To: design team
Subject: kick-off, six-axis arc welding robot arm

A rental firm wants a six-axis MIG welding arm on a floor pedestal, complete with wire spool, feeder and torch. Units move from site to site, are set up by strangers and get knocked. We plan 1,000 a year.

What it must do:
- Reach 1,454 mm from the base axis to the wrist centre, with a 10 kg payload.
- Weld with the wire vertical at full reach, on tables 500 mm high.
- Repeat within ±0.1 mm.
- Turn at least 300° on its base, and at 150°/s or more on the three large axes.
- Hold 20 N m in forearm roll and wrist bend, and 8 N m in tool roll.
- Keep the torch cable from catching on clamps and fixtures.
- Keep its axis positions through three months unplugged.
- Survive a runaway into its end stops with only small parts to renew.
- Let a depot fitter change wearing cables with hand tools.

Limits:
- 350 kg complete with a full spool. Floor fixing inside a 700 mm square.
- IP54.
- The customer's cabinet has 220 V servo drivers for 4,750 W of motors in all.

It must fit:
- The firm's rails, which will also take the arm without its pedestal: four M16 holes on a 270 mm square, and two 12 mm dowels set diagonally, 200 mm apart lengthwise and 290 mm across.
- The firm's tools: a 62 h7 spigot 6 mm long, eight M4 on a 56 mm circle, and a 4 mm pin.
- ISO 544 spools up to S300.
- A 350 A welding source at 60% duty.

We are a machine builder with our own machining and fitting shop. The machining centre travels 640 by 440 mm; anything larger has to queue for the gantry mill.

## Design

**Reach, height and the shoulder's load**

The shoulder stands 170 mm ahead of the base axis. A 614 mm lower arm, then 200 mm up and 640 mm along the forearm, give 170 + 614 + √(200² + 640²) = 1,454 mm.

The torch neck bends 35°. With the wire vertical, its tip is about 500 mm below the wrist centre, so a 500 mm table wants the wrist about 1,000 mm up. A 480 mm pedestal puts the shoulder at 480 + 459 = 939 mm. The arm then works almost level and loses about 1 mm of reach.

At full stretch the payload alone asks 10 × 9.81 × 1.40 = 137 N m of the shoulder. With the arm's own weight and the torch I estimate 570 N m at J2 and 180 at J3, still to be tested.

**A pedestal that mustn't nod**

Stiffness sizes the column. At J2's peak of 1,500 N m, a 250 mm square tube with 8 mm walls, 452 mm long, tips by 1.5 × 10⁶ × 452 / (210,000 × 7.57 × 10⁷) = 0.00004 rad, or 0.06 mm at full reach. A 150 mm tube of the same wall would give 0.3 mm, three times the repeat tolerance. The 12 mm floor plate, which bends between column and anchors, isn't in that sum; it must be worked out and, if need be, thickened. The floor plate is 600 mm square. The top plate is faced after welding and carries the rail pattern, so the arm lifts off and bolts to a rail unchanged.

**Where the torch cable runs**

An outside cable is easy to change, but J4 turns ±190° and J6 ±210°. Together that is 400° each way, more than one wrap round the forearm, and the slack would hang among the clamps. So the cable runs inside: through a 50 mm bore in J4, down the open fork and through a 44 mm bore in J6. Over its 785 mm the twist makes a long helix of 400 / 0.785 = 510° a metre, which the torch's supplier must confirm and a life test prove.

This rules out a motor and reducer directly behind the flange. The J6 motor sits in the forearm and drives by belt (18 to 80 teeth), a cross shaft on the J5 axis, a bevel pair (16 to 24) and a spur pair (16 to 96): 4.44 × 1.5 × 6 = 40 to 1. The price is about 5.5 minutes of play at the flange.

**Getting power past the base axis**

A hollow J1 reducer would need a passage of at least 30 + 17 = 47 mm for the harness and welding cable, with the motor moved aside behind another gear stage. I take a solid cycloidal unit with its motor on the axis, and roll both cables round it in loops at 130 mm radius. The two loops lie in the base drum under a closed horseshoe roof, which keeps the open tub's water out.

The welding cable bends tighter there than I like: a half circle of 104 mm radius, about six times its diameter, where 7.5 or more is usual for moving cable. Two 50 mm² cables, each at most 104 / 7.5 = 13.9 mm thick, must replace it. Clips, seals and lugs for the pair have still to be laid out. They are wear parts and need a life test.

**Six drives against their loads**

The cycloidal units pass about 80% of motor torque.
- J1: 6 × 105 × 0.8 = 504 N m, limited to the reducer's 412. It lifts no weight. Its bearing takes 1,666 N m; J2's 570 plus 100 kg at the 170 mm offset comes to 737. At J2's peak of 1,500 it would reach 1,667, which is over, so J2's driver must cap hard braking at full reach.
- J2: 7.7 × 102.17 × 0.8 = 629 N m, limited to 600, against 570.
- J3: 2.4 × 107.66 × 0.8 = 207 N m, rated 205, against 180.
- J4: a 200 W motor, a 50 to 54 belt and a hollow 50 to 1 strain wave unit give 24 N m against 20.
- J5: a second 200 W motor, a 32 to 40 belt and a sealed 50 to 1 unit give 25 against 20.
- J6: 0.32 × 40 = 12.8 N m, about 11 after losses, against 8.

J4's shaft also runs in a 100 × 125 mm ball bearing at the barrel's front. The payload loads it with 98 × 617 / 108 = 560 N, out of 18.3 kN.

**Iron below, aluminium above**

J2 has 30 N m to spare. One kilogram at the wrist costs 9.81 × 1.28 = 12.6, so elbow, forearm and wrist are heat-treated A356. The turret and lower arm are ductile iron and the base is cast iron, where a kilogram costs 3 N m at mid-arm and none below J2.

At 1,000 a year, sand casting suits these closed, cored shapes without metal dies. They need draft, 3 mm of milling stock and thick spots that a riser can feed. The elbow's and forearm's covers are gravity die cast. Plates and brackets are laser cut; shafts are turned.

The lower arm is 97 + 614 + 76 = 787 mm long, beyond the machining centre. Splitting it would fit, but a bolted joint would then sit between the J2 and J3 seats. It stays whole and goes to the gantry, where both seats are cut in one set-up.

**Stops that can be renewed**

The turret's lug meets a 10 mm rubber pad on a separate steel stop, held by two M10 screws between cast cheeks. In a runaway the stop's finger bends and is replaced. J2 has cast lugs with glued pads, and J3 has two polyurethane buffers.

**Cables, wire and position memory**

The arm harness goes up through the lower arm to the elbow's cap. The J5 and J6 cables are a separate harness, wound three turns round the J4 shaft and plugged under that cap, so they change alone. Their coil also needs a life test.

The spool rides on the turret, with a felt brake, and the feeder sits behind the elbow, close to the torch. The feeder is live, so it stands on a 3 mm acetal plate with insulating bushes. The welding cable is 95 mm² until the two thinner ones replace it. The torch cable has eight 6 mm² ropes: at 270 A continuous equivalent that is 5.6 A/mm², so its heating must be tested.

Two lithium cells on a hatch in the connector plate feed the encoders through diodes, so one can be changed at a time. Six encoders at 60 µA for 2,160 hours use 0.78 Ah; one AA lithium cell holds about 2.4.

**Building and servicing it**

The pedestal comes first. The cable loops are clipped into base and turret, the turret is lowered on and screwed up from under the base, and both go onto the pedestal. J2 and the lower arm follow, then the elbow with its J3 and J4 drives, the forearm, and the bench-built wrist. The feeder and torch go on, the harness is drawn up and plugged, and the wrist motors, covers and spool finish the job.

Motor plates have slots for belt tension. J1 to J5 have paired reamed holes for a zero pin; J6 lines up one in its bearing cap with the flange's own pin. Renewing a J1 loop means lifting the arm off its pedestal and undoing six screws under the base: hand tools and a hoist. The base must first be bolted to an open stand with props that carry the raised turret and keep it from tipping, here and at first assembly: the loops' upper clips are reached from beneath it, and nobody may do that under a hanging load.

**Check against the brief**

- Reach: met, 1,454 mm. Table height: met.
- Payload: to be tested; the estimate leaves only 5% in hand at J2, and the feeder's cover and the wrist stops have yet to come out of that. If the total passes 600 N m, the lower arm must be lightened. A 10 kg load centred 140 mm beyond the flange would alone take all of J5's 25 N m.
- Repeatability: to be tested. J6's play alone moves the wire tip, 91 mm off the axis, by 0.15 mm of the 0.2 mm band. The other axes' shares must still be added.
- Base turn: met, 334°. Large axes: met, 169°/s; J1's motor then runs at 2,957 of its 3,000 rpm.
- Wrist torques: met at 24, 25 and 11 N m rated. With J6 at 743°/s and J5 at full speed in the adding direction, the J6 motor would need about 5,120 of its 5,000 rpm, so J6 is held to 725°/s: 4,833 + 163 = 4,996 rpm.
- Snagging: to be tested. The torch cable lies inside the arm, but the fork is open above and below it. The welding cable and wire conduit still loop outside behind the arm.
- Position memory: met by the sum above.
- Runaway: to be tested on J1 to J3; missed on J4 to J6, which have no mechanical stops, only the controller's limits, so a runaway there can tear cables. All three need renewable end stops; J4 and J6 turn past a full circle, so theirs need a trailing lug.
- Cable changes: met for the wrist harness and for the torch cable, which unscrews at both ends; missed for the arm harness and welding cable, which run unbroken through the J1 loops and need a hoist. Will the rental firm accept that?
- Mass: to be tested, 285 kg estimated. Floor fixing: met, 600 mm square.
- IP54: missed at the J4 to J6 motors, whose unsealed plugs lie open beside the elbow and above the forearm's open underside and must give way to sealed ones; to be tested for the rest of the arm, which has seals, gaskets and drains; missed at the feeder and spool, which are open. Both need closed insulating covers, since feeder and wire are live, and the spool's must take in the bare wire up to its conduit; the feeder's comes off J2's 30 N m.
- Motors: met, 4,750 W at 220 V.
- Site moves: missed; turret and pedestal need lifting points. Set-up by strangers: sockets coded, trial due. Knocks: to be tested.
- Rail pattern: met, M16 on 270 mm, dowels 200 by 290. Tool face: met, 62 h7 by 6, eight M4 on 56, 4 mm pin. Spools: met for S300 and S200; missed for S100, whose bore is too small for the hub. The hub's thread is 76 mm long and starts 44 mm from the spool's seat, so the hand nut also clamps a 55 mm wide S200; a 28 mm thread would stop it at 92 mm. S100 needs a thin spindle in the hub's place.
- Welding current: 270 A against about 430 for 95 mm² in free air; heating in the closed J1 drum and in the torch cable to be tested.

Two further cautions. Past about 90° of J5 the torch cable rests on the bore's cast mouth, rounded to 12 mm, and would wear there. So the controller keeps J5 within ±88°, which costs 17° of torch tilt one way and 42° the other against a travel of −105° to 130°. J5's new stops must stand between 88° and 90°. The reducers' flange sizes must be confirmed with the supplier before patterns are cut.

**Live wire within reach, wrist axes without stops**

Seven things asked for above are not in the model that follows yet: the covers, the wrist stops, the thinner welding cables, the depot stand, the S100 spindle, the sealed motor plugs and the lifting points. They all hold up its release.

design.py (build123d, millimetres) builds the pieces and their assembly, and ends with product, the parts list, where each made piece names the folder of its shop programs. Its other words: bodies: what moves as one, the first standing still; joins: how the copies of a body hold; joints: a tree, each at 0 in the pose drawn; couples: gears, screws, belts and cables; cables: drawn only; order: each copy with the way it comes from, and how far; show: about six seconds of the product at work; stands: false if it is held, hung or bolted down; mounted: what a wall, door or bench holds; yearly: how many are made in a year; spec: the ratings, loads, sizes and flows of such a product; drives: what moves each axis; tools: tool points with their payload; harnesses: wires and cables with their ends, holds and runs, cut to length; tolerances: datums, sizes and fits that matter, by piece. Part 1 of 5:

FILE: design.py
"""Six-axis hollow-wrist arc welding robot, 1454 mm reach and 10 kg payload, on its pedestal with spool, feeder and torch.

Each link has its own frame: x forward, y to the robot's left, z up, and the origin on the axis that carries it.
"""
import math
from collections import defaultdict, namedtuple
from contextlib import contextmanager
from functools import cache

from build123d import *


# ---------------------------------------------------------------- axes
SHOULDER_X, SHOULDER_Z, ARM, ELBOW_RISE, FOREARM, WRIST = 170, 459, 614, 200, 640, 115
POSE = {"J1": 0, "J2": -5.5, "J3": 11.5, "J4": 33, "J5": 81.5, "J6": -82.5}  # from the upright position
LIMITS = {"J1": (-167, 167), "J2": (-90, 155), "J3": (-150, 85), "J4": (-190, 190), "J5": (-88, 88), "J6": (-210, 210)}
SPEEDS = {"J1": 169, "J2": 169, "J3": 169, "J4": 301, "J5": 220, "J6": 725}  # J6's motor also has to follow J5
ORIGIN, J2_AT, J3_AT, J4_AT, J5_AT = (0, 0), (SHOULDER_X, SHOULDER_Z), (0, ARM), (0, ELBOW_RISE), (FOREARM, 0)

# ---------------------------------------------------------------- shop standards
DRAFT, STOCK, LEAD_IN = 1.5, 3, 0.5
FIT, SPIGOT_FIT, PRESS = 0.03, 0.1, 0.01  # play in bored and in milled seats; interference at bearing rings
SEAL_RECESS, MOTOR_SEAL, PORT_SEAL = 1.5, 116, 13  # depth and diameters for O-rings of 2 mm cord, squeezed 25%
PITCH = {3: 0.5, 4: 0.7, 5: 0.8, 6: 1, 8: 1.25, 10: 1.5, 12: 1.75, 14: 2, 16: 2}
CLEAR = {3: 3.4, 4: 4.5, 5: 5.5, 6: 6.6, 8: 9, 10: 11, 12: 13.5, 14: 15.5, 16: 18}
CAP_HEAD = {3: (5.5, 2.5), 4: (7, 3), 5: (8.5, 4), 6: (10, 5), 8: (13, 6), 10: (16, 8), 12: (18, 10), 14: (21, 12), 16: (24, 14)}  # ISO 4762: head, key
KEYS = {8: (2, 1.2), 10: (3, 1.8), 11: (4, 2.5)}  # DIN 6885, by shaft: side of the key, depth in the shaft
PARALLEL_KEY_B, PARALLEL_KEY_H, PARALLEL_KEY_L, PARALLEL_KEY_CHAMFER = 3, 3, 10, 0.2  # on the J6 cross shaft
ZERO_PIN, WRIST_ZERO_PIN = 6, 4  # at its zero each axis takes a gauge pin through two reamed holes

# ---------------------------------------------------------------- pedestal
PEDESTAL, FLOOR_PLATE, FLOOR_T, TOP_PLATE, TOP_T = 480, 600, 12, 380, 16
COLUMN, COLUMN_WALL, COLUMN_R = 250, 8, 16
GUSSET_W, GUSSET_H = 122, 150
ANCHOR_NEAR, ANCHOR_FAR = 197, 262

# ---------------------------------------------------------------- bought drive units
Cycloid = namedtuple("Cycloid", "flange flange_t circle screw screws spigot spigot_l back back_l neck_l out out_l bolt bolts grease ratio")
RV40 = Cycloid(190, 16, 175, 8, 16, 160, 22, 120, 36, 26, 135, 40, 14, [(s * u, v) for s in (1, -1) for u, v in ((40, -28), (43, 0), (40, 28))], 108, 105)
RV60 = Cycloid(183, 16, 172, 6, 20, 160, 22, 120, 30, 26, 140, 40, 14, RV40.bolts, 108, 102.17)
RV25 = Cycloid(133, 14, 123, 5, 16, 113, 20, 86, 29, 23, 94, 33, 10, [(s * u, v) for s in (1, -1) for u, v in ((29, -21), (32, 0), (29, 21))], 72, 107.66)
WAVE_RATIO = 50
Servo = namedtuple("Servo", "side length flange_t circle screw pilot pilot_l shaft shaft_l")
SERVO_1500 = Servo(130, 178, 13, 145, 8, 110, 5, 19, 40)
SERVO_2000, SERVO_750 = SERVO_1500._replace(length=190), SERVO_1500._replace(length=130)
SERVO_200 = Servo(60, 108, 7, 70, 4, 50, 3, 11, 30)
SERVO_100 = Servo(40, 102, 5, 46, 3, 30, 2.5, 8, 28)
Belt = namedtuple("Belt", "pitch small large teeth centres")
J4_BELT, J5_BELT, J6_BELT = Belt(5, 50, 54, 100, 119.96), Belt(3, 32, 40, 188, 227.97), Belt(3, 18, 80, 240, 284.96)
BELT_W, PULLEY_W = 9, 12
HTD = {3: (0.38, 1.3, 2.0, 0.8), 5: (0.57, 2.2, 3.2, 1.15)}  # pitch line over the tips, groove depth and width, back of the belt
SPUR_M, PINION_Z, RING_Z, BEVEL_M, BEVEL_SMALL, BEVEL_LARGE, BEVEL_FACE = 0.8, 16, 96, 1.25, 16, 24, 6
PINION_Y = -SPUR_M * (PINION_Z + RING_Z) / 2

# ---------------------------------------------------------------- base
FOOT, FOOT_T, FOOT_BOLTS, DOWEL_AT = 160, 25, 135, (100, 145)
DRUM_R, DRUM_H, BOX_BACK, BOX_H = 158, 175, -288, 150
BASE_WALL, BASE_FLOOR, J1_FACE, J1_HEADS = 8, 12, 84, 53
LOOP_R = 130  # the cable loops roll round the J1 reducer, along the drum's wall
MAIN_BUNDLE, ARM_BUNDLE, WRIST_BUNDLE, WELD_CABLE = 30, 26, 12, 17
CLIP_EAR, CLIP_BAND, CLIP_W = 8, 1.5, 12
STOP_SCREWS, STOP_SEAT, STOP_W, STOP_H, STOP_CHEEKS, J1_ZERO = [(-244, 0), (-206, 0)], BOX_H + 2, 28, 20, 9, (-221, 0)
STOP_FINGER, STOP_PAD_T, J1_STOP = 18, 10, 168.5  # the turret's lug lands flat on a pad at that angle
J1_SEAL, J1_SEAL_H, J1_LIP = 303, 5, 310  # face seal between the drum's rim and the turret
DRAIN_Z, DRAIN_X, GREASE_OUTLET, BREATHER, PANEL_EARTH = 68, -81, (126, 46), (-250, 0), (-83, 100)
GLIDE_IN, GLIDE_OUT, GLIDE_T, GLIDE_END = 85, 146, 1.5, 146  # the liner on which the loops roll
POWER_SOCKET, SIGNAL_SOCKET, WELD_TERMINAL, GAS_INLETS = (-112, 78), (-54, 78), (72, 46), [(-10, 46), (16, 46)]
BOARD_AT, BOARD_W, BOARD_H, CELLS = (50, 100), 104, 52, [(11, 10), (11, -10)]
BATTERY_NETS = [*(joint + "_BAT" for joint in POSE), "BAT_SENSE"]
PLATE_T, PANEL_T, MOTOR_PLATE_T, COVER_PAD = 3, 4, 4, 4
GASKET_T, GASKET_GAP = 1, 0.8  # as cut, and as squeezed
SQUEEZE = (GASKET_T - GASKET_GAP) / 2

# ---------------------------------------------------------------- turret
TUB_LOW, TUB_FLOOR, TUB_RIM, TURRET_WALL, HUB_R = 178, 188, 308, 8, 100
J1_SEAT, J1_MOTOR, J1_HUB = J1_FACE + RV40.out_l, 177, 196
J2_SEAT, J2_MOTOR, GUARD_SEAT = 48, 2, -5
SEAL_TRACK, TUB_DRAINS = TUB_LOW + 2, [(-185, -50), (-185, 50)]
LOOP_ROOF, DECK, WELL_R, LOOP_OUT = 242, 254, 88, 150  # the tub's floor rises in a horseshoe over the J1 cable loops
END_WALL, SEAL_HOLES = (14, 24), {MAIN_BUNDLE: 40, WELD_CABLE: 28}  # its two end walls, measured from the loops' clips, and the cables' holes in them
SIDE_BOX = 210
FLARE_ROWS = [(178, 0, 168), (245, 14, 177), (308, 33, 185), (375, 56, 190), (445, 74, 192)]  # motor side: z, centre x, radius
DOME_ROWS = [(178, 0, 168, 168), (230, 0, 170, 170), (275, 5, 168, 165), (305, 20, 156, 146), (335, 48, 132, 108), (368, 90, 100, 50)]  # arm side: z, centre x, half axes
J2_LUGS, J2_LUG_W, J2_LUG_Y, J2_MARK = (154, -137), 36, 72, -20  # the turret's two stops and its zero mark, by their angles from upright
J2_STOPS = (156.5, -91.5)  # the arm's lug lands on them, with a pad between, at these angles
J2_ZERO_R = 118
SPOOL_PAD = -187
SPOOL_SCREWS = [(x, z) for x in (-55, 45) for z in (215, 270)]
SPOOL_AT, SPOOL_D, SPOOL_W, SPOOL_BORE, BRACKET_T = (-228, 370), 270, 100, 52, 8

# ---------------------------------------------------------------- lower arm
ARM_PARTING = 110
ARM_OUTLINE = [(0, 0, 97), (725, 335, -700), (0, ARM, 76), (1097, 280, 1200)]
ARM_ROWS = [(-110, 76, 121, 0.5), (-50, 76, 121, 0.5), (10, 76, 122, 0.5), (70, 79, 132, 2), (130, 88, 160, 8), (190, 96, 182, 13), (250, 100, 189, 14), (310, 100, 189, 14),
            (370, 100, 188, 14), (430, 99, 182, 13), (490, 95, 165, 9), (550, 90, 144, 3), (610, 89, 135, 0.5), (670, 89, 134, 0.5), (730, 89, 134, 0.5)]  # z, inner y, outer y, crown
TUNNEL_ROWS = [(40, -86, 66, 88, 112), (120, -91, 48, 95, 138), (200, -93, 29, 104, 168), (280, -94, 19, 107, 174), (360, -91, 17, 107, 173), (440, -84, 24, 105, 164), (520, -74, 38, 100, 137), (580, -62, 52, 98, 120)]  # z, x0, x1, y0, y1
J2_HUB, J3_HUB, J2_DISC, J3_DISC = 75, 88, 117, 124
J2_CLOCK = 20  # the J2 screws stand askew
J2_BLOCK_R, J2_BLOCK_Y = (102, 135), 54  # the cast stop lug on its inner face
J3_BLOCK, J3_BLOCK_R, J3_BLOCK_Y, J3_ZERO = (-112, -88), (86, 116), 66, (-25, -99)  # the stop block's two faces point at the J3 axis
ARM_SADDLES, SADDLE_Y, SADDLE_PITCH = [(-32, 204), (-35, 409)], 190, 40
ARM_CLIPS, ARM_EARTH, ARM_CLIP_Y = [(0, 150), (-4, 486)], (-54, 140), 120

# ---------------------------------------------------------------- elbow
J3_SEAT, J3_MOTOR = 62, -22
BARREL_R, BARREL_BACK, BARREL_FRONT, ELBOW_WALL = 78, 85, 265, 7
CAP_SEAT, CAP_TOP, FEEDER_PAD, BELT_COVER_H = 140, 193, 100, 30
J4_MOTOR_AT, J4_PLATE_X, J4_MOTOR_X = (-J4_BELT.centres, ELBOW_RISE), 93, 99
J4_SEAT, J4_OUT, J4_BEARING_X, J4_HUB_END, J4_BELT_X = 96, 138, 240, 270, 75.5
J4_BORE, J4_CABLE_R = 50, 39
J4_REEL, J4_REEL_ROOT, J4_CHEEK_D, J4_CHEEK_T = (163, 214), 7, 105, 3  # two cheeks on the shaft guide the wrist cables' coil
J4_TIE_X, J4_TIE_R, J4_TIE = 207, 42, 18  # the coil is tied to the front cheek through one of its holes
MOTOR_PORT, PORT_D, PORT_Y, PORT_HOLE, TOP_PADS = (124, 66), 70, -42, 30, (132, 198)
BUFFER_R, BUFFER_ANGLES, J4_ZERO_R = 100, (5.5, 88.5), 70  # the buffers meet the arm's block at J3 = 86 and -152
CAP_GASKET_T, CAP_GAP = 2, 1.6  # as cut, and as squeezed
FEEDER_SCREWS, INSULATOR_T = [(-26, -16), (35, -16)], 3

# ---------------------------------------------------------------- forearm and wrist
ROOT_X, ROOT_T, BEAM_IN, BEAM_FLOOR, BEAM_OUT, MOTOR_FLOOR, COVER_H = 267, 20, 64, 69, 78, 58, 15
BEAM_RIM, GASKET_EYE = 6, 5.8
J5_SEAT, J5_BEARING_Y, J5_BOSS_Y, J5_ZERO_R = 69, -67, -74, 64
J5_BEARING_SEAT = 65.02  # bored in line with the reducer's seat; the outer ring slips into it, so that the reducer alone locates the wrist
FORK_RINGS = 62  # the wrist has 1 mm to a milled ring on each prong, and 3 mm to the cast faces
BELT_Y, J5_SLANT, J6_SLANT = 82.5, 18, 16.5
EAR_R, EAR_IN, HEAD, HEAD_BACK, HEAD_FRONT = 48, 22, 61, 50, 90
J5_OUT, J6_BEARING_X, J6_BORE = J5_SEAT - 30, 83, 44
TRUNNION_PILOT, BEVEL_FLOOR, NOSE_SEAT, BEVEL_BORE, BEVEL_HUB, BEVEL_PIN, SHIM = 30, -28.5, -24.5, 8, 14, 2.5, 0.5


# ================================================================ outlines and features
# An outline is a list of circles (u, v, r), anticlockwise, joined by their tangents; r < 0 is a hollow curve.
# Across X, (u, v) is (y, z); across Y it is (x, z); across Z it is (x, y).
def point(axis, level, u=0, v=0):
    return Vector({"X": (level, u, v), "Y": (u, level, v), "Z": (u, v, level)}[axis[-1]])


def sign(way):
    return -1 if way[0] == "-" else 1


def polar(r, angle, at=ORIGIN):
    return at[0] + r * math.cos(math.radians(angle)), at[1] + r * math.sin(math.radians(angle))


def ring(d, count, start=0, at=ORIGIN):
    return [polar(d / 2, start + k * 360 / count, at) for k in range(count)]


def four(u, v, at=ORIGIN):
    return [(at[0] + a * u, at[1] + b * v) for a, b in ((-1, -1), (1, -1), (1, 1), (-1, 1))]


def corners(*points):
    """The outline of a polygon whose corners (u, v, r) are rounded."""
    outline = []
    for a, b, c in zip(points[-1:] + points[:-1], points, points[1:] + points[:1]):
        back, on = (Vector(a[:2]) - Vector(b[:2])).normalized(), (Vector(c[:2]) - Vector(b[:2])).normalized()
        r = b[2] if len(b) > 2 else 0
        centre = Vector(b[:2]) + (back + on) * (r / abs(on.cross(back).Z) if r else 0)
        outline.append((centre.X, centre.Y, math.copysign(r, on.cross(back).Z)))
    return outline


def oblong(u0, u1, v0, v1, r=0):
    return corners((u0, v0, r), (u1, v0, r), (u1, v1, r), (u0, v1, r))


def around(at, u, v, r):
    return oblong(at[0] - u, at[0] + u, at[1] - v, at[1] + v, r)


def grown(outline, by):
    return [(u, v, r + by) for u, v, r in outline]


def arcs(outline):
    """Start, middle and end of each arc of an outline, and the angle that it turns."""
    ways = [math.degrees(math.atan2(b[1] - a[1], b[0] - a[0]) - math.acos((a[2] - b[2]) / math.dist(a[:2], b[:2]))) for a, b in zip(outline, outline[1:] + outline[:1])]
    found = []
    for (u, v, r), start, end in zip(outline, ways[-1:] + ways[:-1], ways):
        turn = (end - start) % 360 if r >= 0 else -((start - end) % 360)
        found.append((*(polar(r, start + turn * f, (u, v)) for f in (0, 0.5, 1)), turn))
    return found


def wire(axis, level, outline):
    if len(outline) == 1:
        return Wire([Edge.make_circle(outline[0][2], Plane(point(axis, level, *outline[0][:2]), z_dir=point(axis, 1)))])
    spots, edges = [[point(axis, level, *p) for p in arc[:3]] for arc in arcs(outline)], []
    for arc, following in zip(spots, spots[1:] + spots[:1]):
        if (arc[0] - arc[2]).length > 1e-6:
            edges.append(Edge.make_three_point_arc(*arc))
        edges.append(Edge.make_line(arc[2], following[0]))
    return Wire(edges)


def edges_at(solid, axis, level):
    return [e for e in solid.edges() if all(abs((e @ t).dot(point(axis, 1)) - level) < 1e-3 for t in (0, 0.4, 1))]


def slab(axis, outline, start, end, draft=0, edge=0):
    """An outline extruded from one level to another, narrowing by the draft, with its far edge rounded."""
    if draft:
        solid = Solid.make_loft([wire(axis, start, outline), wire(axis, end, grown(outline, -abs(end - start) * math.tan(math.radians(draft))))], ruled=True)
    else:
        solid = Solid.extrude(Face(wire(axis, start, outline)), point(axis, end - start))
    return solid.fillet(edge, edges_at(solid, axis, end)) if edge else solid


def cushion(axis, outline, low, parting, high, edge=0):
    """Two drafted slabs, back to back on the mould's parting."""
    return slab(axis, outline, parting, low, DRAFT, edge).fuse(slab(axis, outline, parting, high, DRAFT, edge))


def boss(axis, at, d, start, end, draft=0, edge=0):
    plane, high = Plane(point(axis, start, *at), z_dir=point(axis, end - start)), abs(end - start)
    solid = Solid.make_cone(d / 2, d / 2 - high * math.tan(math.radians(draft)), high, plane) if draft else Solid.make_cylinder(d / 2, high, plane)
    return solid.fillet(edge, edges_at(solid, axis, end)) if edge else solid


def block(x0, x1, y0, y1, z0, z1):
    return Solid.make_box(x1 - x0, y1 - y0, z1 - z0, Plane((x0, y0, z0)))


def section(profile):
    """The half section (diameter, z) of a turned piece."""
    return Face(Wire.make_polygon([(d / 2, 0, z) for d, z in profile]))


def notches(way, level, outline, screws, d):
    """Drafted recesses for screw heads, open to the nearest edge of a cover."""
    found = []
    for screw in screws:
        edge = wire("Z", 0, outline).distance_to_with_closest_points(Vector(screw))[1]
        far = Vector(screw) + (edge - Vector(screw)).normalized() * 2 * d
        found.append(slab(way, [(*screw, d / 2), (far.X, far.Y, 0.6 * d)], level, level + sign(way) * 60, -2))
    return found


def blend(a, b, r):
    """Two bodies joined with a fillet along their seam."""
    both = a.fuse(b)
    return both.fillet(r, new_edges(a, b, combined=both))


# A machined feature: the tool comes from the side "way" and meets the piece at "level".
Cut = namedtuple("Cut", "kind name way level places size depth")


def faced(name, way, level, outline, stock=STOCK + 1):
    return Cut("face", name, way, level + sign(way) * stock, outline, 0, stock)


def bored(name, way, level, at, d, depth, fit=False):
    return Cut("seat" if fit else "bore", name, way, level, [at], d, depth)


def drilled(name, way, level, places, d, depth, kind="drill"):
    return Cut(kind, name, way, level, places, d, depth)


def tapped(name, way, level, places, m, depth, through=False):
    return Cut("tap through" if through else "tap", name, way, level, places, m, depth)


def oblong_ends(places, d):
    return [(*at, d / 2) for at in places]


def tap_drill(m):
    return round(m - PITCH[m], 1)


def spot(way, level, at=ORIGIN):
    """The place of a screw, shaft or unit whose own z points along way."""
    return Plane(point(way, level, *at), x_dir=point(way, 0, 1), z_dir=point(way, sign(way))).location


def hollow(cut):
    """What one machined feature takes away."""
    if cut.kind == "step":
        return [Solid.revolve(section([(cut.size, 0), (400, 0), (400, -cut.depth), (cut.size, -cut.depth)]), 360, Axis.Z).moved(spot(cut.way, cut.level))]
    if cut.kind in ("face", "slit"):
        return [slab(cut.way, cut.places, cut.level, cut.level - sign(cut.way) * cut.depth)]
    if cut.kind == "keyway":
        return [slab(cut.way, oblong_ends(cut.places, cut.size), cut.level, cut.level - sign(cut.way) * cut.depth)]
    if cut.kind == "track":
        inner, outer = cut.size
        return [Solid.revolve(section([(inner, 0), (outer, 0), (outer, -cut.depth), (inner, -cut.depth)]), 360, Axis.Z).moved(spot(cut.way, cut.level))]
    d, low = cut.size, -cut.depth
    side = [(d, 0), (d, low), (0, low)]
    if cut.kind == "seat":
        side = [(d + 2 * LEAD_IN, 0), (d, -LEAD_IN), *side[1:]]
    if cut.kind == "blind drill":
        side[2] = (0, low - 0.3 * d)
    if cut.kind in ("tap", "blind ream"):
        core, end = (tap_drill(d), low - 2 * PITCH[d]) if cut.kind == "tap" else (d - 0.2, low - 1)
        side = [*side[:2], (core, low), (core, end), (0, end - core / 2 * math.tan(math.radians(20)))]
    tool = Solid.revolve(section([(0, 0), *side]), 360, Axis.Z)
    return [tool.moved(spot(cut.way, cut.level, at)) for at in cut.places]


def machine(cuts):
    add([solid for cut in cuts for solid in hollow(cut)], mode=Mode.SUBTRACT)


# ================================================================ base
FOOT_HOLES, DOWELS = four(FOOT_BOLTS, FOOT_BOLTS), [(DOWEL_AT[0], -DOWEL_AT[1]), (-DOWEL_AT[0], DOWEL_AT[1])]
PLATE_SCREWS = [(y, z) for y in (-143, -84, -18, 48, 100, 143) for z in (13, 139)]
LOOP_CLIPS = [(MAIN_BUNDLE, 209), (WELD_CABLE, 151)]  # on the base's floor and under the turret: bundle, angle from the front
LOOP_CLIP_SCREWS = [polar(LOOP_R - d / 2 - CLIP_EAR, angle) for d, angle in LOOP_CLIPS]
EARTH_AT, EARTH_PAD, BASE_EARTH = (-168, 146), FOOT_T + 2, (-104, -6)
J1_BOLTS, J1_PASSAGES = [(v, u) for u, v in RV40.bolts], ring(RV40.grease, 2)
BASE_CUTS = [
    faced("foot", "-Z", 0, oblong(BOX_BACK - 15, FOOT + 12, -FOOT - 12, FOOT + 12, 12)),
    *(faced("pry slot", "-Z", 6, around((0, y), 52, 22, 11), 6) for y in (-FOOT - 10, FOOT + 10)),
    faced("pry slot", "-Z", 6, around((FOOT + 11, 0), 17, 52, 11), 6),
    drilled("foot bolts", "-Z", 0, FOOT_HOLES, CLEAR[16], FOOT_T + 3),
    drilled("dowels 12 H7", "-Z", 0, DOWELS, 12, FOOT_T + 3, "ream"),
    drilled("carrier screw heads", "-Z", J1_HEADS - 6, J1_BOLTS, 24, 6, "flat"),
    drilled("carrier screws", "-Z", J1_HEADS, J1_BOLTS, CLEAR[14], J1_FACE - J1_HEADS + STOCK),
    tapped("cable clips", "-Z", 0, LOOP_CLIP_SCREWS, 6, BASE_FLOOR, True),
    tapped("earth wire", "-Z", 0, [BASE_EARTH], 4, BASE_FLOOR, True),
    tapped("earth screw", "-Z", 0, [EARTH_AT], 6, EARTH_PAD + 2, True),
    tapped("breather", "-Z", 0, [BREATHER], 8, BASE_FLOOR, True),
    faced("drum rim", "+Z", DRUM_H, [(0, 0, DRUM_R + 2)]),
    bored("J1 seal seat", "+Z", DRUM_H, ORIGIN, J1_SEAL, J1_SEAL_H, fit=True),
    faced("carrier boss", "+Z", J1_FACE + 10, [(0, 0, 82)]),
    bored("J1 carrier seat", "+Z", J1_FACE + 10, ORIGIN, RV40.out, 10, fit=True),
    drilled("O-ring recesses", "+Z", J1_FACE, J1_PASSAGES, PORT_SEAL, SEAL_RECESS, "flat"),
    drilled("grease drain", "+Z", J1_FACE - SEAL_RECESS, J1_PASSAGES[1:], 6, 18, "blind drill"),
    tapped("drain union", "-X", DRAIN_X, [(0, DRAIN_Z)], 8, 10),
    drilled("drain way", "-X", DRAIN_X, [(0, DRAIN_Z)], 6, 29, "blind drill"),
    faced("stop slot", "+Z", STOP_SEAT, oblong(-270, -180, -(STOP_W + SPIGOT_FIT) / 2, (STOP_W + SPIGOT_FIT) / 2, 11), STOP_CHEEKS + 1),
    tapped("stop", "+Z", STOP_SEAT, STOP_SCREWS, 10, 19),
    drilled("earth screw seat", "+Z", EARTH_PAD + 2, [EARTH_AT], 16, 2, "flat"),
    faced("connector face", "-X", BOX_BACK, oblong(-FOOT - 12, FOOT + 12, -15, BOX_H + 12, 12), 8),
    tapped("connector plate", "-X", BOX_BACK, PLATE_SCREWS, 5, 10),
]


def base_box(inset=0):
    side = [(BOX_BACK - 40, FOOT - 1, 16), (-224, FOOT - 1, 20), (-192, 113, 12), (-60, 113, 16)]
    return grown(corners(*[(x, -y, r) for x, y, r in side], *side[::-1]), -inset)


@cache
def base_skin():
    with BuildPart() as skin:
        add(blend(boss("Z", ORIGIN, 2 * DRUM_R, -STOCK, DRUM_H + STOCK, 1.1), slab("Z", base_box(), -STOCK, BOX_H, 1.1, 9), 8))
        add(slab("Z", oblong(BOX_BACK - 40, FOOT + 1, -FOOT, FOOT, 15), -STOCK, FOOT_T, 1.1, 1))
        add(slab("Z", oblong(-257, -196, -32, 32, 8), BOX_H - 5, STOP_SEAT + STOP_CHEEKS, 5, 2))  # cheeks of the stop
        add(slab("Z", around(EARTH_AT, 12, 12, 2), FOOT_T - 2, EARTH_PAD + 2, 5))
        add(slab("Y", corners((-400, -10), (BOX_BACK - 6, -10), (BOX_BACK - 2, 170), (-400, 170)), -200, 200), mode=Mode.SUBTRACT)
    return skin.part


@cache
def base_room():
    """The ring in which the cables roll, the connector box, and the pocket for the carrier screws."""
    with BuildPart() as room:
        add(slab("Z", base_box(BASE_WALL + 1), BASE_FLOOR, BOX_H - BASE_WALL, 1.1, 3))
        add(block(-400, BOX_BACK + 16, -200, 200, 0, 200), mode=Mode.SUBTRACT)
        add(slab("X", oblong(-138, 138, 22, 130, 10), BOX_BACK + 20, BOX_BACK - 10))
        add(boss("Z", ORIGIN, 2 * (DRUM_R - BASE_WALL), BASE_FLOOR, DRUM_H + STOCK, 1.1))
        add(boss("Z", ORIGIN, 166, 0, J1_FACE + 10 + STOCK, 2), mode=Mode.SUBTRACT)
        add(slab("Z", [(*at, 14) for at in STOP_SCREWS], BOX_H, BOX_H - 25, 5, 4), mode=Mode.SUBTRACT)
        add(boss("Z", ORIGIN, 146, -STOCK, J1_HEADS - 2.5, 3, 5))
    return room.part


def make_base():
    with BuildPart() as base:
        add(base_skin())
        add(base_room(), mode=Mode.SUBTRACT)
        machine(BASE_CUTS)
    return base.part


# ================================================================ turret
def case_holes(unit, at=ORIGIN):
    return ring(unit.circle, unit.screws, 180 / unit.screws, at)


def motor_holes(servo, at=ORIGIN):
    return ring(servo.circle, 4, 45, at)


TUB_BACK = [(-58, 0, 154), (-10, 0, 157)]
SIDE_OUTLINE = corners((-162, 186, 24), (118, 186, 22), (21, TUB_RIM + 5, 16), (-162, TUB_RIM + 5, 16))
SIDE_SCREWS = [(50, 198), (-34, 198), (-122, 198), (62, 236), (-148, 296), (-50, 296)]
TOP_SCREWS = [*(polar(145, a, TUB_BACK[0]) for a in (138, 166, 198, 232)), (-120, 180), (-6, 120)]
GUARD_SCREWS, GUARD_NOSE, TOP_SADDLE = [(-110, 14), (-86, 14)], (93, SHOULDER_Z), (-22, 180)
TOP_SADDLE_SCREWS = [(TOP_SADDLE[0], TOP_SADDLE[1] + s * SADDLE_PITCH / 2) for s in (-1, 1)]
BOX_CLIP_SCREW, BOX_CLIP_Y, MOTOR_CLIP_SCREW, TURRET_EARTH = (18, 221), 172, (132, -26), (70, -112)
J1_FILL, J1_VENT = J1_GREASE = ring(150, 2, 105)
CABLE_EXITS = [Rot(0, 0, angle) * spot(way, sign(way) * END_WALL[1], (LOOP_R, LOOP_ROOF - CLIP_BAND - d / 2)) for (d, angle), way in zip(LOOP_CLIPS, ("-Y", "+Y"))]
TURRET_CUTS = [
    faced("J1 case seat", "-Z", J1_SEAT, [(0, 0, HUB_R + 6)]),
    bored("J1 spigot", "-Z", J1_SEAT, ORIGIN, RV40.spigot, RV40.spigot_l + 2, fit=True),
    bored("J1 grease room", "-Z", J1_SEAT + RV40.spigot_l + 2, ORIGIN, 126, 16),
    bored("J1 motor pilot", "-Z", J1_SEAT + 40, ORIGIN, SERVO_1500.pilot, 18, fit=True),
    tapped("J1 case", "-Z", J1_SEAT, case_holes(RV40), RV40.screw, 16),
    tapped("J1 grease ports", "-Z", J1_SEAT + RV40.spigot_l + 2, J1_GREASE, 8, 32, True),
    tapped("cable clips", "+Z", DECK, [*LOOP_CLIP_SCREWS, MOTOR_CLIP_SCREW], 6, DECK - LOOP_ROOF, True),
    tapped("earth wire", "+Z", DECK, [TURRET_EARTH], 4, DECK - LOOP_ROOF, True),
    Cut("track", "J1 seal track", "-Z", TUB_LOW, [ORIGIN], (J1_LIP - 12, J1_LIP + 8), SEAL_TRACK - TUB_LOW),
    drilled("water drains", "-Z", TUB_LOW, TUB_DRAINS, 10, TUB_FLOOR - TUB_LOW),
    drilled("J1 zero", "-Z", TUB_LOW + 4, [J1_ZERO], ZERO_PIN, 16, "ream"),
    Cut("back face", "J1 motor seat", "-Z", J1_MOTOR, [ORIGIN], 168, 5),
    Cut("back face", "J1 motor O-ring", "-Z", J1_MOTOR - SEAL_RECESS, [ORIGIN], MOTOR_SEAL, 5),
    tapped("J1 motor", "+Z", J1_MOTOR, motor_holes(SERVO_1500), 8, 15),
    faced("J2 case seat", "+Y", J2_SEAT, [(*J2_AT, HUB_R - 3)], 30),
    bored("J2 spigot", "+Y", J2_SEAT, J2_AT, RV60.spigot, RV60.spigot_l + 2, fit=True),
    bored("J2 grease room", "+Y", J2_SEAT - RV60.spigot_l - 2, J2_AT, 126, 12),
    bored("J2 motor pilot", "+Y", J2_SEAT - 34, J2_AT, SERVO_2000.pilot, 18, fit=True),
    tapped("J2 case", "+Y", J2_SEAT, case_holes(RV60, J2_AT), RV60.screw, 16),
    drilled("J2 zero", "+Y", J2_SEAT - 2, [polar(J2_ZERO_R, 90 - J2_MARK, J2_AT)], ZERO_PIN, J2_SEAT - 2, "ream"),
    faced("side cover seat", "+Y", SIDE_BOX, grown(SIDE_OUTLINE, 6)),
    tapped("side cover", "+Y", SIDE_BOX, SIDE_SCREWS, 5, 10),
    drilled("harness clip seat", "+Y", BOX_CLIP_Y + 8, [BOX_CLIP_SCREW], 24, 8, "flat"),
    tapped("harness clip", "+Y", BOX_CLIP_Y, [BOX_CLIP_SCREW], 6, 13),
    faced("motor guard seat", "-Y", GUARD_SEAT, [(*J2_AT, 85), (66, SHOULDER_Z, 20)]),
    faced("J2 motor seat", "-Y", J2_MOTOR, around(J2_AT, 66.5, 66.5, 24), J2_MOTOR - GUARD_SEAT),
    bored("J2 motor O-ring", "-Y", J2_MOTOR, J2_AT, MOTOR_SEAL, SEAL_RECESS),
    tapped("motor guard", "-Y", GUARD_SEAT, [GUARD_NOSE], 5, 9),
    tapped("J2 motor", "-Y", J2_MOTOR, motor_holes(SERVO_2000, J2_AT), 8, 15),
    faced("spool bracket pads", "-Y", SPOOL_PAD, oblong(-85, 75, 185, 300, 12)),
    tapped("spool bracket", "-Y", SPOOL_PAD, SPOOL_SCREWS, 10, 18),
    faced("top cover seat", "+Z", TUB_RIM, oblong(-225, 14, -195, 222, 11), 12),
    tapped("top cover", "+Z", TUB_RIM, TOP_SCREWS + TOP_SADDLE_SCREWS, 5, 9),
]


def flare(inset=0):
    return Solid.make_loft([Wire([Edge.make_circle(r - inset, Plane((x, 0, z)))]) for z, x, r in FLARE_ROWS])


def dome(inset=0):
    return Solid.make_loft([Wire([Edge.make_ellipse(a - inset + 0.5, b - inset, Plane((x, 0, z - inset * (z > TUB_LOW))))]) for z, x, a, b in DOME_ROWS])


def above_rim(y0, y1):
    """The tub's rim runs level at the back and sweeps up under the J2 motor."""
    return slab("Y", corners((-300, TUB_RIM + STOCK), (60, TUB_RIM + STOCK, 200), (300, 402), (300, 600), (-300, 600)), y0, y1)


CHEEK = [(90, TUB_LOW + 20, 20), (180, TUB_LOW + 6, 6), (*J2_AT, HUB_R)]


def lug_side(r):
    """Half the width of the turret's stop lug, whose sides lie flat on the pads at the end of the travel."""
    short = math.radians(180 - J1_STOP)
    return r * math.tan(short) - (STOP_FINGER / 2 + STOP_PAD_T) / math.cos(short)


@cache
def turret_skin():
    with BuildPart() as skin:
        add((flare() & block(-60, 300, -250, 4, 0, 500)).cut(above_rim(-260, 10)))
        shoulder = dome() & slab("Y", corners((-60, 100), (300, 100), (300, 400), (100, 400), (14, TUB_RIM + STOCK, 30), (-60, TUB_RIM + STOCK)), 0, 250)
        wall = slab("Y", oblong(-200, 300, TUB_LOW, 500), -200, J2_SEAT + STOCK)
        add([shoulder, blend(dome(), wall, 11) & slab("Y", corners((50, 100), (250, 100), (250, 450), (76, 450), (76, 320), (50, 320)), J2_SEAT + STOCK, 90)])
        add(slab("Z", TUB_BACK, TUB_LOW, TUB_RIM + STOCK) & block(-300, 14, -200, 200, 0, 400))
        add(boss("Z", ORIGIN, 280, TUB_LOW, TUB_RIM - 10))
        add([slab("Y", CHEEK, 0, GUARD_SEAT - STOCK, DRAFT, 4), slab("Y", CHEEK, 0, J2_SEAT + STOCK, DRAFT, 4)])
        nose = slab("Y", [(-20, 210, 24), *SIDE_OUTLINE[1:3], (-20, 297, 16)], 40, SIDE_BOX + STOCK, 1)
        add(slab("Y", SIDE_OUTLINE, 40, SIDE_BOX + STOCK, 1))  # the cable box, whose nose blends into the dome
        add(blend(dome(), nose, 7) & block(14, 130, 100, 180, TUB_LOW, TUB_RIM))
        add(boss("Z", ORIGIN, J1_HUB, TUB_LOW + 1, J1_SEAT - STOCK))
        add(slab("Z", corners(*((r, s * lug_side(r), 2) for r, s in ((162, -1), (186, -1), (186, 1), (162, 1)))), 155, 198))  # meets the J1 stop
        add(slab("Z", [(*J1_ZERO, 8), (-196, 0, 17)], TUB_LOW + 4, TUB_LOW + 20, edge=2))
        flank = J2_LUG_W / 2 - 5
        for angle in J2_LUGS:
            lug = [(*polar(side, -angle, polar(r, 90 - angle, J2_AT)), 5) for r, side in ((106, -flank), (106, flank), (129, flank), (129, -flank))]
            add([slab("Y", lug, 0, J2_LUG_Y, DRAFT, 2), slab("Y", lug, 0, -4, DRAFT)])
        add(slab("Y", [(*polar(far, 90 - J2_MARK, J2_AT), r) for far, r in ((96, 11), (120, 8))], 0, J2_SEAT - 2, DRAFT, 2))
        for x in (-55, 45):
            add(slab("Y", [(x, 212, 23), (x, 273, 23)], -140, SPOOL_PAD - STOCK, 8))
    return skin.part


def deck_gap(beyond):
    """The wedge between the horseshoe's ends, whose sides lie so far beyond the loops' clips."""
    apex = (-beyond / math.sin(math.radians(LOOP_CLIPS[1][1])), 0)
    return slab("Z", corners(apex, *(polar(500, angle, apex) for _, angle in LOOP_CLIPS[::-1])), 0, TUB_RIM)


def deck():
    """Roof and walls of the horseshoe, which shut the base off from the open tub. The motor's well drains through the gap."""
    inside, motor_side = [(0, 0, LOOP_OUT), (60, 0, LOOP_OUT)], oblong(-300, 300, -250, 0)
    body = slab("Z", grown(inside, TURRET_WALL), TUB_LOW, DECK) + slab("Z", motor_side, TUB_LOW, DECK) + block(-6, 300, 0, 165, TUB_LOW, DECK)
    loops = slab("Z", inside, TUB_LOW, LOOP_ROOF) + slab("Z", motor_side, TUB_LOW, LOOP_ROOF) - [deck_gap(END_WALL[0]), boss("Z", ORIGIN, J1_HUB, 0, DECK)]
    return body - [loops, deck_gap(END_WALL[1]), boss("Z", ORIGIN, 2 * WELL_R, 0, DECK)]


@cache
def turret_room():
    with BuildPart() as room:
        add(flare(TURRET_WALL) & block(-58, 300, -250, GUARD_SEAT - STOCK - 1, TUB_FLOOR, 440))
        add(dome(TURRET_WALL) & block(-58, 300, -20, 250, TUB_FLOOR, 286))
        add(dome(TURRET_WALL + 1) & slab("Y", corners((16, 270), (200, 270), (200, 345), (72, 345), (16, 290)), -20, 250))
        add(slab("Y", corners((110, 205, 6), (180, 205, 6), (225, 346, 8), (110, 346, 8)), 1, J2_SEAT - 9, edge=4))  # hollows the cheek
        add(slab("Z", grown(TUB_BACK, -TURRET_WALL), TUB_FLOOR, TUB_RIM - 14) & block(-300, 0, -200, 200, 0, 400))
        add(slab("Z", grown(TUB_BACK, -18), TUB_RIM - 20, TUB_RIM + 12) & block(-300, 0, -200, 112, 0, 400))
        add(slab("Z", oblong(-70, 68.5, -70, 70, 12), TUB_FLOOR, 400))  # the J1 motor comes down here
        add(slab("Y", corners((-146, 206, 12), (-6, 206, 8), (-6, 288, 8), (-138, 288, 12)), 40, SIDE_BOX + STOCK))
        add(deck(), mode=Mode.SUBTRACT)
        add(boss("Z", ORIGIN, 2 * LOOP_OUT, TUB_LOW, LOOP_ROOF) - [deck_gap(END_WALL[0]), boss("Z", ORIGIN, J1_HUB, 0, DECK)])
        add([boss("Z", ORIGIN, hole, 1, END_WALL[0] - END_WALL[1] - 3).moved(place) for hole, place in zip(SEAL_HOLES.values(), CABLE_EXITS)])
        add(slab("Y", corners((-30, 206, 4), (40, 206, 6), (52, 250, 4), (82, 274, 4), (54, 310, 4), (22, 288, 6), (-30, 288, 4)), BOX_CLIP_Y - 3, SIDE_BOX + STOCK))
        add(boss("Y", BOX_CLIP_SCREW, 20, BOX_CLIP_Y - 4, BOX_CLIP_Y + 2, 5), mode=Mode.SUBTRACT)
        for x in (-55, 45):
            add(slab("Y", [(x, 212, 15), (x, 273, 15)], -190, -158, 8, 4), mode=Mode.SUBTRACT)
        add([boss("Z", ORIGIN, 2 * WELL_R, J1_MOTOR + STOCK, TUB_FLOOR + 1), boss("Z", ORIGIN, 104, J1_SEAT, TUB_FLOOR), boss("Z", ORIGIN, 154, J1_SEAT - STOCK, J1_SEAT + 21)])
        add([boss("Y", J2_AT, 104, -20, J2_SEAT), boss("Y", J2_AT, 154, J2_SEAT - 21, J2_SEAT + STOCK)])
    return room.part


def make_turret():
    with BuildPart() as turret:
        add(turret_skin())
        add(turret_room(), mode=Mode.SUBTRACT)
        machine(TURRET_CUTS)
    return turret.part


# ================================================================ lower arm
J2_BOLTS = [polar(math.hypot(u, v), math.degrees(math.atan2(v, u)) + J2_CLOCK) for u, v in RV60.bolts]
J3_BOLTS = [(u, ARM + v) for u, v in RV25.bolts]
J2_GREASE, J3_GREASE = ring(RV60.grease, 2, J2_CLOCK + 90), ring(RV25.grease, 2, 90, J3_AT)  # fill and drain
J2_RECESS, J3_RECESS = J2_SEAT + RV60.out_l - STOCK, J3_SEAT + RV25.out_l - STOCK
J2_HEADS, J3_HEADS = 119, 117
ARM_ZERO = polar(J2_ZERO_R, 90 - J2_MARK)
ARM_SADDLE_SCREWS = [(x + s * SADDLE_PITCH / 2, z) for x, z in ARM_SADDLES for s in (-1, 1)]
ARM_CUTS = [
    faced("J2 hub", "-Y", J2_HUB, [(0, 0, 94)]),
    bored("J2 carrier seat", "-Y", J2_HUB, ORIGIN, RV60.out, J2_SEAT + RV60.out_l - J2_HUB, fit=True),
    faced("J3 hub", "-Y", J3_HUB, [(*J3_AT, 73)]),
    bored("J3 carrier seat", "-Y", J3_HUB, J3_AT, RV25.out, J3_SEAT + RV25.out_l - J3_HUB, fit=True),
    drilled("room for the fixture's screws", "-Y", J3_RECESS, J3_BOLTS, CLEAR[14], 9, "blind drill"),
    drilled("J2 O-ring recesses", "-Y", J2_RECESS + STOCK, J2_GREASE, PORT_SEAL, SEAL_RECESS, "circled"),
    drilled("J3 O-ring recesses", "-Y", J3_RECESS + STOCK, J3_GREASE, PORT_SEAL, SEAL_RECESS, "circled"),
    drilled("J2 zero", "-Y", J2_BLOCK_Y, [ARM_ZERO], ZERO_PIN, 8, "blind ream"),
    drilled("J3 zero", "-Y", J3_BLOCK_Y, [(J3_ZERO[0], ARM + J3_ZERO[1])], ZERO_PIN, 8, "blind ream"),
    drilled("J2 screw heads", "+Y", 127, J2_BOLTS, 22, 127 - J2_HEADS, "circled"),
    drilled("J2 screws", "+Y", J2_HEADS, J2_BOLTS, CLEAR[14], 32),
    drilled("J3 screw heads", "+Y", 131, J3_BOLTS, 17, 131 - J3_HEADS, "circled"),
    drilled("J3 screws", "+Y", J3_HEADS, J3_BOLTS, CLEAR[10], 23),
    tapped("J2 grease ports", "-Y", J2_RECESS + STOCK, J2_GREASE, 8, J2_DISC - J2_RECESS - STOCK, True),
    tapped("J3 grease ports", "-Y", J3_RECESS + STOCK, J3_GREASE, 8, J3_DISC - J3_RECESS - STOCK, True),
    *(faced("saddle pad", "+Y", SADDLE_Y, oblong(x - 36, x + 36, z - 16, z + 16, 11)) for x, z in ARM_SADDLES),
    tapped("saddles", "+Y", SADDLE_Y, ARM_SADDLE_SCREWS, 5, 10),
    drilled("clip seats", "+Y", ARM_CLIP_Y + 4, [*ARM_CLIPS, ARM_EARTH], 22, 4, "circled"),
    tapped("harness clips", "+Y", ARM_CLIP_Y, ARM_CLIPS, 6, 12),
    tapped("earth wire", "+Y", ARM_CLIP_Y, [ARM_EARTH], 4, 10),
]


def bowed_profile(off):
    """A section along the arm, off its middle by -1 to 1: flat inside, crowned outside."""
    x, heights = -30 + 135 * off, [row[0] for row in ARM_ROWS]
    inner = Edge.make_spline([(x, y, z) for z, y, _, _ in ARM_ROWS], parameters=heights)
    outer = Edge.make_spline([(x, y - 4 * crown * off ** 2, z) for z, _, y, crown in ARM_ROWS], parameters=heights)
    return Wire([inner, Edge.make_line(inner @ 1, outer @ 1), outer, Edge.make_line(outer @ 0, inner @ 0)])


def j2_flank(k, r, y):
    """A plane on one flank of the stop lug. At the end of the travel it is parallel to the turret's lug, a pad's thickness away."""
    angle, slope = 90 - J2_LUGS[k] + J2_STOPS[k], math.tan(math.radians(DRAFT))
    outward, across = point("Y", 0, *polar(1, angle)), point("Y", 0, *polar(1, angle + (90, -90)[k]))
    return Plane(point("Y", y) + outward * r + across * (J2_LUG_W / 2 + STOP_PAD_T - y * slope), x_dir=outward, z_dir=-across - point("Y", slope))


def j2_block(inner, outer, y):
    places = [j2_flank(k, r, y).origin for k, r in ((0, inner), (0, outer), (1, outer), (1, inner))]
    return corners(*((p.X, p.Z, 2.5) for p in places))


@cache
def arm_skin():
    with BuildPart() as skin:
        add(cushion("Y", ARM_OUTLINE, 60, ARM_PARTING, 200))
        add(Solid.make_loft([bowed_profile(k / 4) for k in range(-4, 5)]), mode=Mode.INTERSECT)
        fillet([e for f in skin.faces().sort_by(SortBy.AREA)[-2:] for e in f.edges()], 7)
        add([boss("Y", ORIGIN, 184, 100, J2_HUB - STOCK, 3), boss("Y", J3_AT, 142, 105, J3_HUB - STOCK, 3)])
        add([slab("Y", j2_block(*J2_BLOCK_R, 90), 90, J2_BLOCK_Y, DRAFT), slab("Y", grown(j2_block(84, J2_BLOCK_R[1], 90), 12), 98, J2_HUB + 2, 12, 2)])  # stop lug and its foot
        add(slab("Y", corners(*((*polar(J3_BLOCK_R[r], J3_BLOCK[a], J3_AT), 3) for r, a in ((0, 0), (1, 0), (1, 1), (0, 1)))), 96, J3_BLOCK_Y, 1, 1.5))
        add([boss("Y", ORIGIN, RV60.out - 2 * STOCK, 70, J2_RECESS, 3, 3), boss("Y", J3_AT, RV25.out - 2 * STOCK, 80, J3_RECESS, 3, 3)], mode=Mode.SUBTRACT)
        for x, z in ARM_SADDLES:
            add(slab("Y", [(x - SADDLE_PITCH / 2, z, 11), (x + SADDLE_PITCH / 2, z, 11)], 172, SADDLE_Y + 2, 8))
    return skin.part


ARM_SCOOPS = [[(0, 0, 83), (-27, 138, 40)], [(0, ARM, 62), (-26, 494, 36)]]

@cache
def arm_room():
    """The cable tunnel, and the two scoops that open it to the outside."""
    with BuildPart() as room:
        add(Solid.make_loft([wire("Z", z, oblong(x0, x1, y0, y1, 9)) for z, x0, x1, y0, y1 in TUNNEL_ROWS]))
        add([slab("Y", scoop, 108, 200, -2) for scoop in ARM_SCOOPS])
        add([boss("Y", ORIGIN, 178, 70, J2_DISC, 2, 3), boss("Y", J3_AT, 136, 80, J3_DISC, 2, 3)], mode=Mode.SUBTRACT)
        add([boss("Y", at, 31, J2_DISC - 1, 135, 3) for at in J2_BOLTS] + [boss("Y", at, 24, J3_DISC - 1, 129, 3) for at in J3_BOLTS], mode=Mode.SUBTRACT)
        add([boss("Y", at, 23, 85, ARM_CLIP_Y + 2, 3) for at in ARM_CLIPS] + [boss("Y", ARM_EARTH, 18, 85, ARM_CLIP_Y + 2, 3)], mode=Mode.SUBTRACT)
    return room.part


def make_lower_arm():
    with BuildPart() as arm:
        add(arm_skin())
        add(arm_room(), mode=Mode.SUBTRACT)
        machine(ARM_CUTS)
    return arm.part


# ================================================================ elbow
BOX_OUTLINE = [(134, 243, 33), (114, 133, 25), (202, 158, 48), (205, 231, 45)]
CAP_OUTLINE = [BOX_OUTLINE[0], (60, 178, -33), (94, 122, 21), (119, 101, 21), (162, 91, -18), *BOX_OUTLINE[2:]]
CAP_SCREWS = [(242, 214), (242, 174), (186, 117), (176, 268), (118, 262), (106, 215)]
CAP_MOUTH, CAP_SLANT, CAP_OUTLET = (94, 97), 46, (94, 176)  # the harness rises into the cap's tail; the feeder's lines leave behind
BELT_OUTLINE = [(*J4_AT, BARREL_R), (*J4_MOTOR_AT, 53)]
BELT_COVER_SCREWS = [*(polar(71.5, a, J4_AT) for a in (30, 90, 270, 330)), (-78, 253), (-78, 147)]
J4_CASE_SCREWS = ring(118, 12, 15, J4_AT)
CAP_CLIP_SCREWS, ELBOW_EARTH, ELBOW_BUFFERS = [(148, 122), (192, 254)], (233, 136), [polar(BUFFER_R, a) for a in BUFFER_ANGLES]
J4_PLATE_SCREWS, PORT_SCREWS = four(18, 39), ring(PORT_D - 13, 4, 45, MOTOR_PORT)
ELBOW_CUTS = [
    faced("J3 case seat", "+Y", J3_SEAT, [(0, 0, 80), *oblong_ends(ELBOW_BUFFERS, 34)]),
    tapped("J3 buffers", "+Y", J3_SEAT, ELBOW_BUFFERS, 10, 22),
    drilled("J3 zero", "+Y", J3_SEAT - 2, [J3_ZERO], ZERO_PIN, J3_SEAT - 2, "ream"),
    bored("J3 spigot", "+Y", J3_SEAT, ORIGIN, RV25.spigot, RV25.spigot_l + 2, fit=True),
    tapped("J3 case", "+Y", J3_SEAT, case_holes(RV25), RV25.screw, 13),
    faced("cap seat", "+Y", CAP_SEAT, grown(CAP_OUTLINE, 8)),
    tapped("cap", "+Y", CAP_SEAT, CAP_SCREWS, 4, 10),
    tapped("harness clips", "+Y", CAP_SEAT, CAP_CLIP_SCREWS, 6, 12),
    tapped("earth wire", "+Y", CAP_SEAT, [ELBOW_EARTH], 4, 10),
    faced("J3 motor seat", "-Y", J3_MOTOR, oblong(-92, 68, -92, 68, 20), 20),
    bored("J3 motor O-ring", "-Y", J3_MOTOR, ORIGIN, MOTOR_SEAL, SEAL_RECESS),
    bored("J3 motor pilot", "-Y", J3_MOTOR + SEAL_RECESS, ORIGIN, SERVO_750.pilot, 6.5, fit=True),
    tapped("J3 motor", "-Y", J3_MOTOR, motor_holes(SERVO_750), 8, 16),
    faced("port plate seat", "-Y", PORT_Y, [(*MOTOR_PORT, PORT_D / 2 + 3)]),
    tapped("port plate", "-Y", PORT_Y, PORT_SCREWS[:3], 4, 12.5, True),
    tapped("port plate, in the neck's wall", "-Y", PORT_Y, PORT_SCREWS[3:], 4, 11),
    faced("belt cover seat", "-X", BARREL_BACK, grown(BELT_OUTLINE, 2), 8),
    bored("J4 flange room", "-X", BARREL_BACK, J4_AT, 130, J4_SEAT - BARREL_BACK),
    bored("J4 reducer seat", "-X", J4_SEAT, J4_AT, 106, 18, fit=True),
    tapped("J4 reducer", "-X", J4_SEAT, J4_CASE_SCREWS, 4, 10),
    tapped("belt cover", "-X", BARREL_BACK, BELT_COVER_SCREWS, 4, 10),
    tapped("J4 motor plate", "-X", BARREL_BACK, four(*J4_PLATE_SCREWS[2], J4_MOTOR_AT), 4, 15, True),
    faced("J4 motor plate seat", "-Y", -86, oblong(J4_PLATE_X, J4_PLATE_X + 26, 120, 280, 11), 90),
    faced("barrel front", "+X", BARREL_FRONT, [(*J4_AT, BARREL_R + 8)], 8),
    bored("J4 bearing and seal", "+X", BARREL_FRONT, J4_AT, 124.96, BARREL_FRONT - J4_BEARING_X, fit=True),  # still grips when 30 K warmer
    drilled("J4 zero", "+X", BARREL_FRONT, [(0, ELBOW_RISE - J4_ZERO_R)], ZERO_PIN, 8, "blind ream"),
    faced("feeder pad", "+Z", FEEDER_PAD, oblong(-68, 58, -40, 33, 11), 16),
    tapped("feeder bracket", "+Z", FEEDER_PAD, FEEDER_SCREWS, 8, 18),
    faced("accessory pads", "+Z", ELBOW_RISE + BARREL_R + 1, oblong(105, 225, -66, 66, 11)),
    tapped("accessory pads", "+Z", ELBOW_RISE + BARREL_R + 1, [(x, y) for x in TOP_PADS for y in (-44, 44)], 6, 9),
]


@cache
def elbow_skin():
    neck = [(0, 0, 81), (238, 142, 18), (236, 190, 18), (116, 190, 18), (72, 112, -22), (-20, 64, 22)]
    with BuildPart() as skin:
        barrel = boss("X", J4_AT, 2 * BARREL_R, 40, 300).rotate(Axis((0, 0, ELBOW_RISE), (1, 0, 0)), 45)
        add(blend(barrel, cushion("Y", neck, -40, 0, 46, 15), 8))
        add(slab("Y", grown(BOX_OUTLINE, 2.7), 0, CAP_SEAT + STOCK, 1.1))  # the cable box, which blends into the barrel and the neck
        add(slab("Y", grown(CAP_OUTLINE, -0.5), CAP_SEAT - ELBOW_WALL, CAP_SEAT + STOCK))  # its shelf backs the gasket under the cap's tail
        add(blend(barrel, slab("Y", oblong(130, 252, 135, 262, 30), 0, CAP_SEAT, 1.1), 10) & block(200, BARREL_FRONT, 20, 100, 100, 300))
        add(blend(block(90, 220, 44, 46, 90, 180), slab("Y", oblong(112, 192, 106.5, 160, 20), 45, 70, 1.1), 10) & block(90, 220, 46, 70, 90, 130))
        add([slab("X", [(*J4_AT, 79)], 30, BARREL_BACK - STOCK), block(BARREL_FRONT + STOCK, 320, -90, 90, 100, 300)], mode=Mode.SUBTRACT)
        add(slab("X", grown(BELT_OUTLINE, -0.5), BARREL_BACK - STOCK, J4_MOTOR_X + 1))
        add(boss("Y", ORIGIN, 151, 10, J3_SEAT + STOCK, DRAFT))
        add(cushion("Y", oblong(-55, 47, 50, FEEDER_PAD + STOCK, 6), -27, 0, 33, 3))
        add([boss("Y", ELBOW_BUFFERS[0], 28, 0, J3_SEAT + STOCK, DRAFT), slab("Y", [(0, 60, 26), (*ELBOW_BUFFERS[1], 15)], 0, J3_SEAT + STOCK, DRAFT)])  # J3 stops
        add(boss("Y", MOTOR_PORT, PORT_D + 2, -20, PORT_Y - STOCK, 2))
        add(slab("Y", [(-19, -76, 10), (*J3_ZERO, 8.5)], 0, J3_SEAT - 2, DRAFT, 1.5))  # zero lug
        add(slab("Y", oblong(-100, 65, -100, 65, 18), -41, J3_MOTOR - STOCK, 3), mode=Mode.SUBTRACT)
        for x in TOP_PADS:
            add(cushion("Y", oblong(x - 10.5, x + 10.5, 236, ELBOW_RISE + BARREL_R + 4, 2), -60, 0, 60) & slab("Z", [(x, -41, 13.5), (x, 41, 13.5)], 240, 290, 3))
    return skin.part


@cache
def elbow_room():
    with BuildPart() as room:
        add(boss("X", J4_AT, 2 * (BARREL_R - ELBOW_WALL), 112, 232))
        add([boss("X", J4_AT, 124, BARREL_BACK - STOCK, J4_SEAT - STOCK), boss("X", J4_AT, 100, BARREL_BACK, 120), boss("X", J4_AT, 118, 230, BARREL_FRONT + STOCK)])
        add(slab("Y", grown(BOX_OUTLINE, -ELBOW_WALL), 10, 124) & block(113, 231, 0, 200, 0, 300))
        add([slab("Z", oblong(x - 4.5, x + 4.5, -35, 35, 4), 250, 273) for x in TOP_PADS])
        add([boss("Z", (x, 44), 14, 275, 264, edge=3) for x in TOP_PADS], mode=Mode.SUBTRACT)
        add(slab("Y", grown(BOX_OUTLINE, -ELBOW_WALL), 80, 124))
        add(slab("Y", grown(BOX_OUTLINE, -14), 120, CAP_SEAT + STOCK))
        add([boss("Y", at, 20, 118, 150) for at in CAP_CLIP_SCREWS] + [boss("Y", ELBOW_EARTH, 13, 126, 150)], mode=Mode.SUBTRACT)
        add(slab("Y", corners((90, 0, 8), (226, 122, 10), (226, 150, 6), (114, 150, 6), (114, 104, 8), (90, 76, 8)), -32, 37))
        add(slab("Y", corners((70, -14), (120, 40), (120, 120), (105, 120, 4), (100, 92, 10), (84, 81, 10), (34, 80, 4), (34, 50)), -13, 37) - boss("Y", ORIGIN, 156, -20, 40))
        add(slab("Y", corners((78, -8, 3), (120, 40), (120, 120), (105, 120, 4), (100, 92, 10), (78, 78, 4)), -32, 0))
        add([boss("Y", MOTOR_PORT, 44, -20, PORT_Y - STOCK), boss("X", J4_MOTOR_AT, 46, BARREL_BACK - STOCK, J4_MOTOR_X + 1)])
        add([boss("Y", ORIGIN, 104, -40, J3_SEAT + STOCK), boss("Y", ORIGIN, 138, -8, 34, edge=4), boss("Y", ORIGIN, RV25.spigot - 2 * STOCK, 34, J3_SEAT + STOCK)])  # the J3 grease room
        add(slab("Y", oblong(-46, 24, 40, 93, 5), -10, 24))
        add([boss("Y", at, 20, -20, 4, edge=3) for at in motor_holes(SERVO_750)] + [boss("Z", at, 16, 95, 75, edge=3) for at in FEEDER_SCREWS], mode=Mode.SUBTRACT)
    return room.part


def make_elbow_housing():
    with BuildPart() as elbow:
        add(elbow_skin())
        add(elbow_room(), mode=Mode.SUBTRACT)
        machine(ELBOW_CUTS)
    return elbow.part


CAP_HEADS = CAP_SEAT + COVER_PAD
CAP_CUTS = [
    faced("seat", "-Y", CAP_SEAT, grown(CAP_OUTLINE, 6)),
    drilled("screws", "-Y", CAP_SEAT, CAP_SCREWS, CLEAR[4], COVER_PAD),
]


def cap_body(wall):
    """The cap's sections shrink toward a point behind its middle, so that it slopes most at the front."""
    rows, (x, z) = [(CAP_SEAT - STOCK, 1), (152, 0.99), (166, 0.96), (178, 0.89), (187, 0.79), (192, 0.68), (CAP_TOP, 0.62)], (130, 160)
    return Solid.make_loft([wire("Y", y - wall * (y - rows[0][0]) / (CAP_TOP - rows[0][0]), [(x + (u - x) * f, z + (v - z) * f, r * f - wall) for u, v, r in CAP_OUTLINE]) for y, f in rows])


CAP_ARCHES = {name: (Pos(x, 0, z) * Rot(0, -slant, 0), r) for name, (x, z), slant, r in (("mouth", CAP_MOUTH, CAP_SLANT, 17), ("outlet", CAP_OUTLET, 0, 12))}


def cap_arch(r):
    return [(130, -r - 2.5, 0), (CAP_SEAT + r - 1, 0, r), (130, r + 2.5, 0)]


def cap_outside():
    return cap_body(0).cut(*notches("+Y", CAP_HEADS, CAP_OUTLINE, CAP_SCREWS, 9))


@cache
def cap_skin():
    with BuildPart() as skin:
        add(cap_outside())
        add(cap_body(4.5).cut(*notches("+Y", CAP_SEAT - 5, CAP_OUTLINE, CAP_SCREWS, 15)), mode=Mode.SUBTRACT)
        for place, r in CAP_ARCHES.values():
            add(slab("X", cap_arch(r), -22, 22).moved(place), mode=Mode.SUBTRACT)
    return skin.part


def make_elbow_cap():
    with BuildPart() as cap:
        add(cap_skin())
        machine(CAP_CUTS)
    return cap.part


BELT_COVER_HEADS = BARREL_BACK - COVER_PAD
BELT_COVER_CUTS = [
    faced("seat", "+X", BARREL_BACK, grown(BELT_OUTLINE, 6)),
    bored("liner seat", "+X", BARREL_BACK - BELT_COVER_H + 7, J4_AT, 54, 10),
    drilled("screws", "+X", BARREL_BACK, BELT_COVER_SCREWS, CLEAR[4], COVER_PAD),
    faced("liner flange seat", "-X", BARREL_BACK - BELT_COVER_H, [(*J4_AT, 44)]),
    tapped("liner", "-X", BARREL_BACK - BELT_COVER_H, ring(65, 4, 45, J4_AT), 3, 7, True),
]
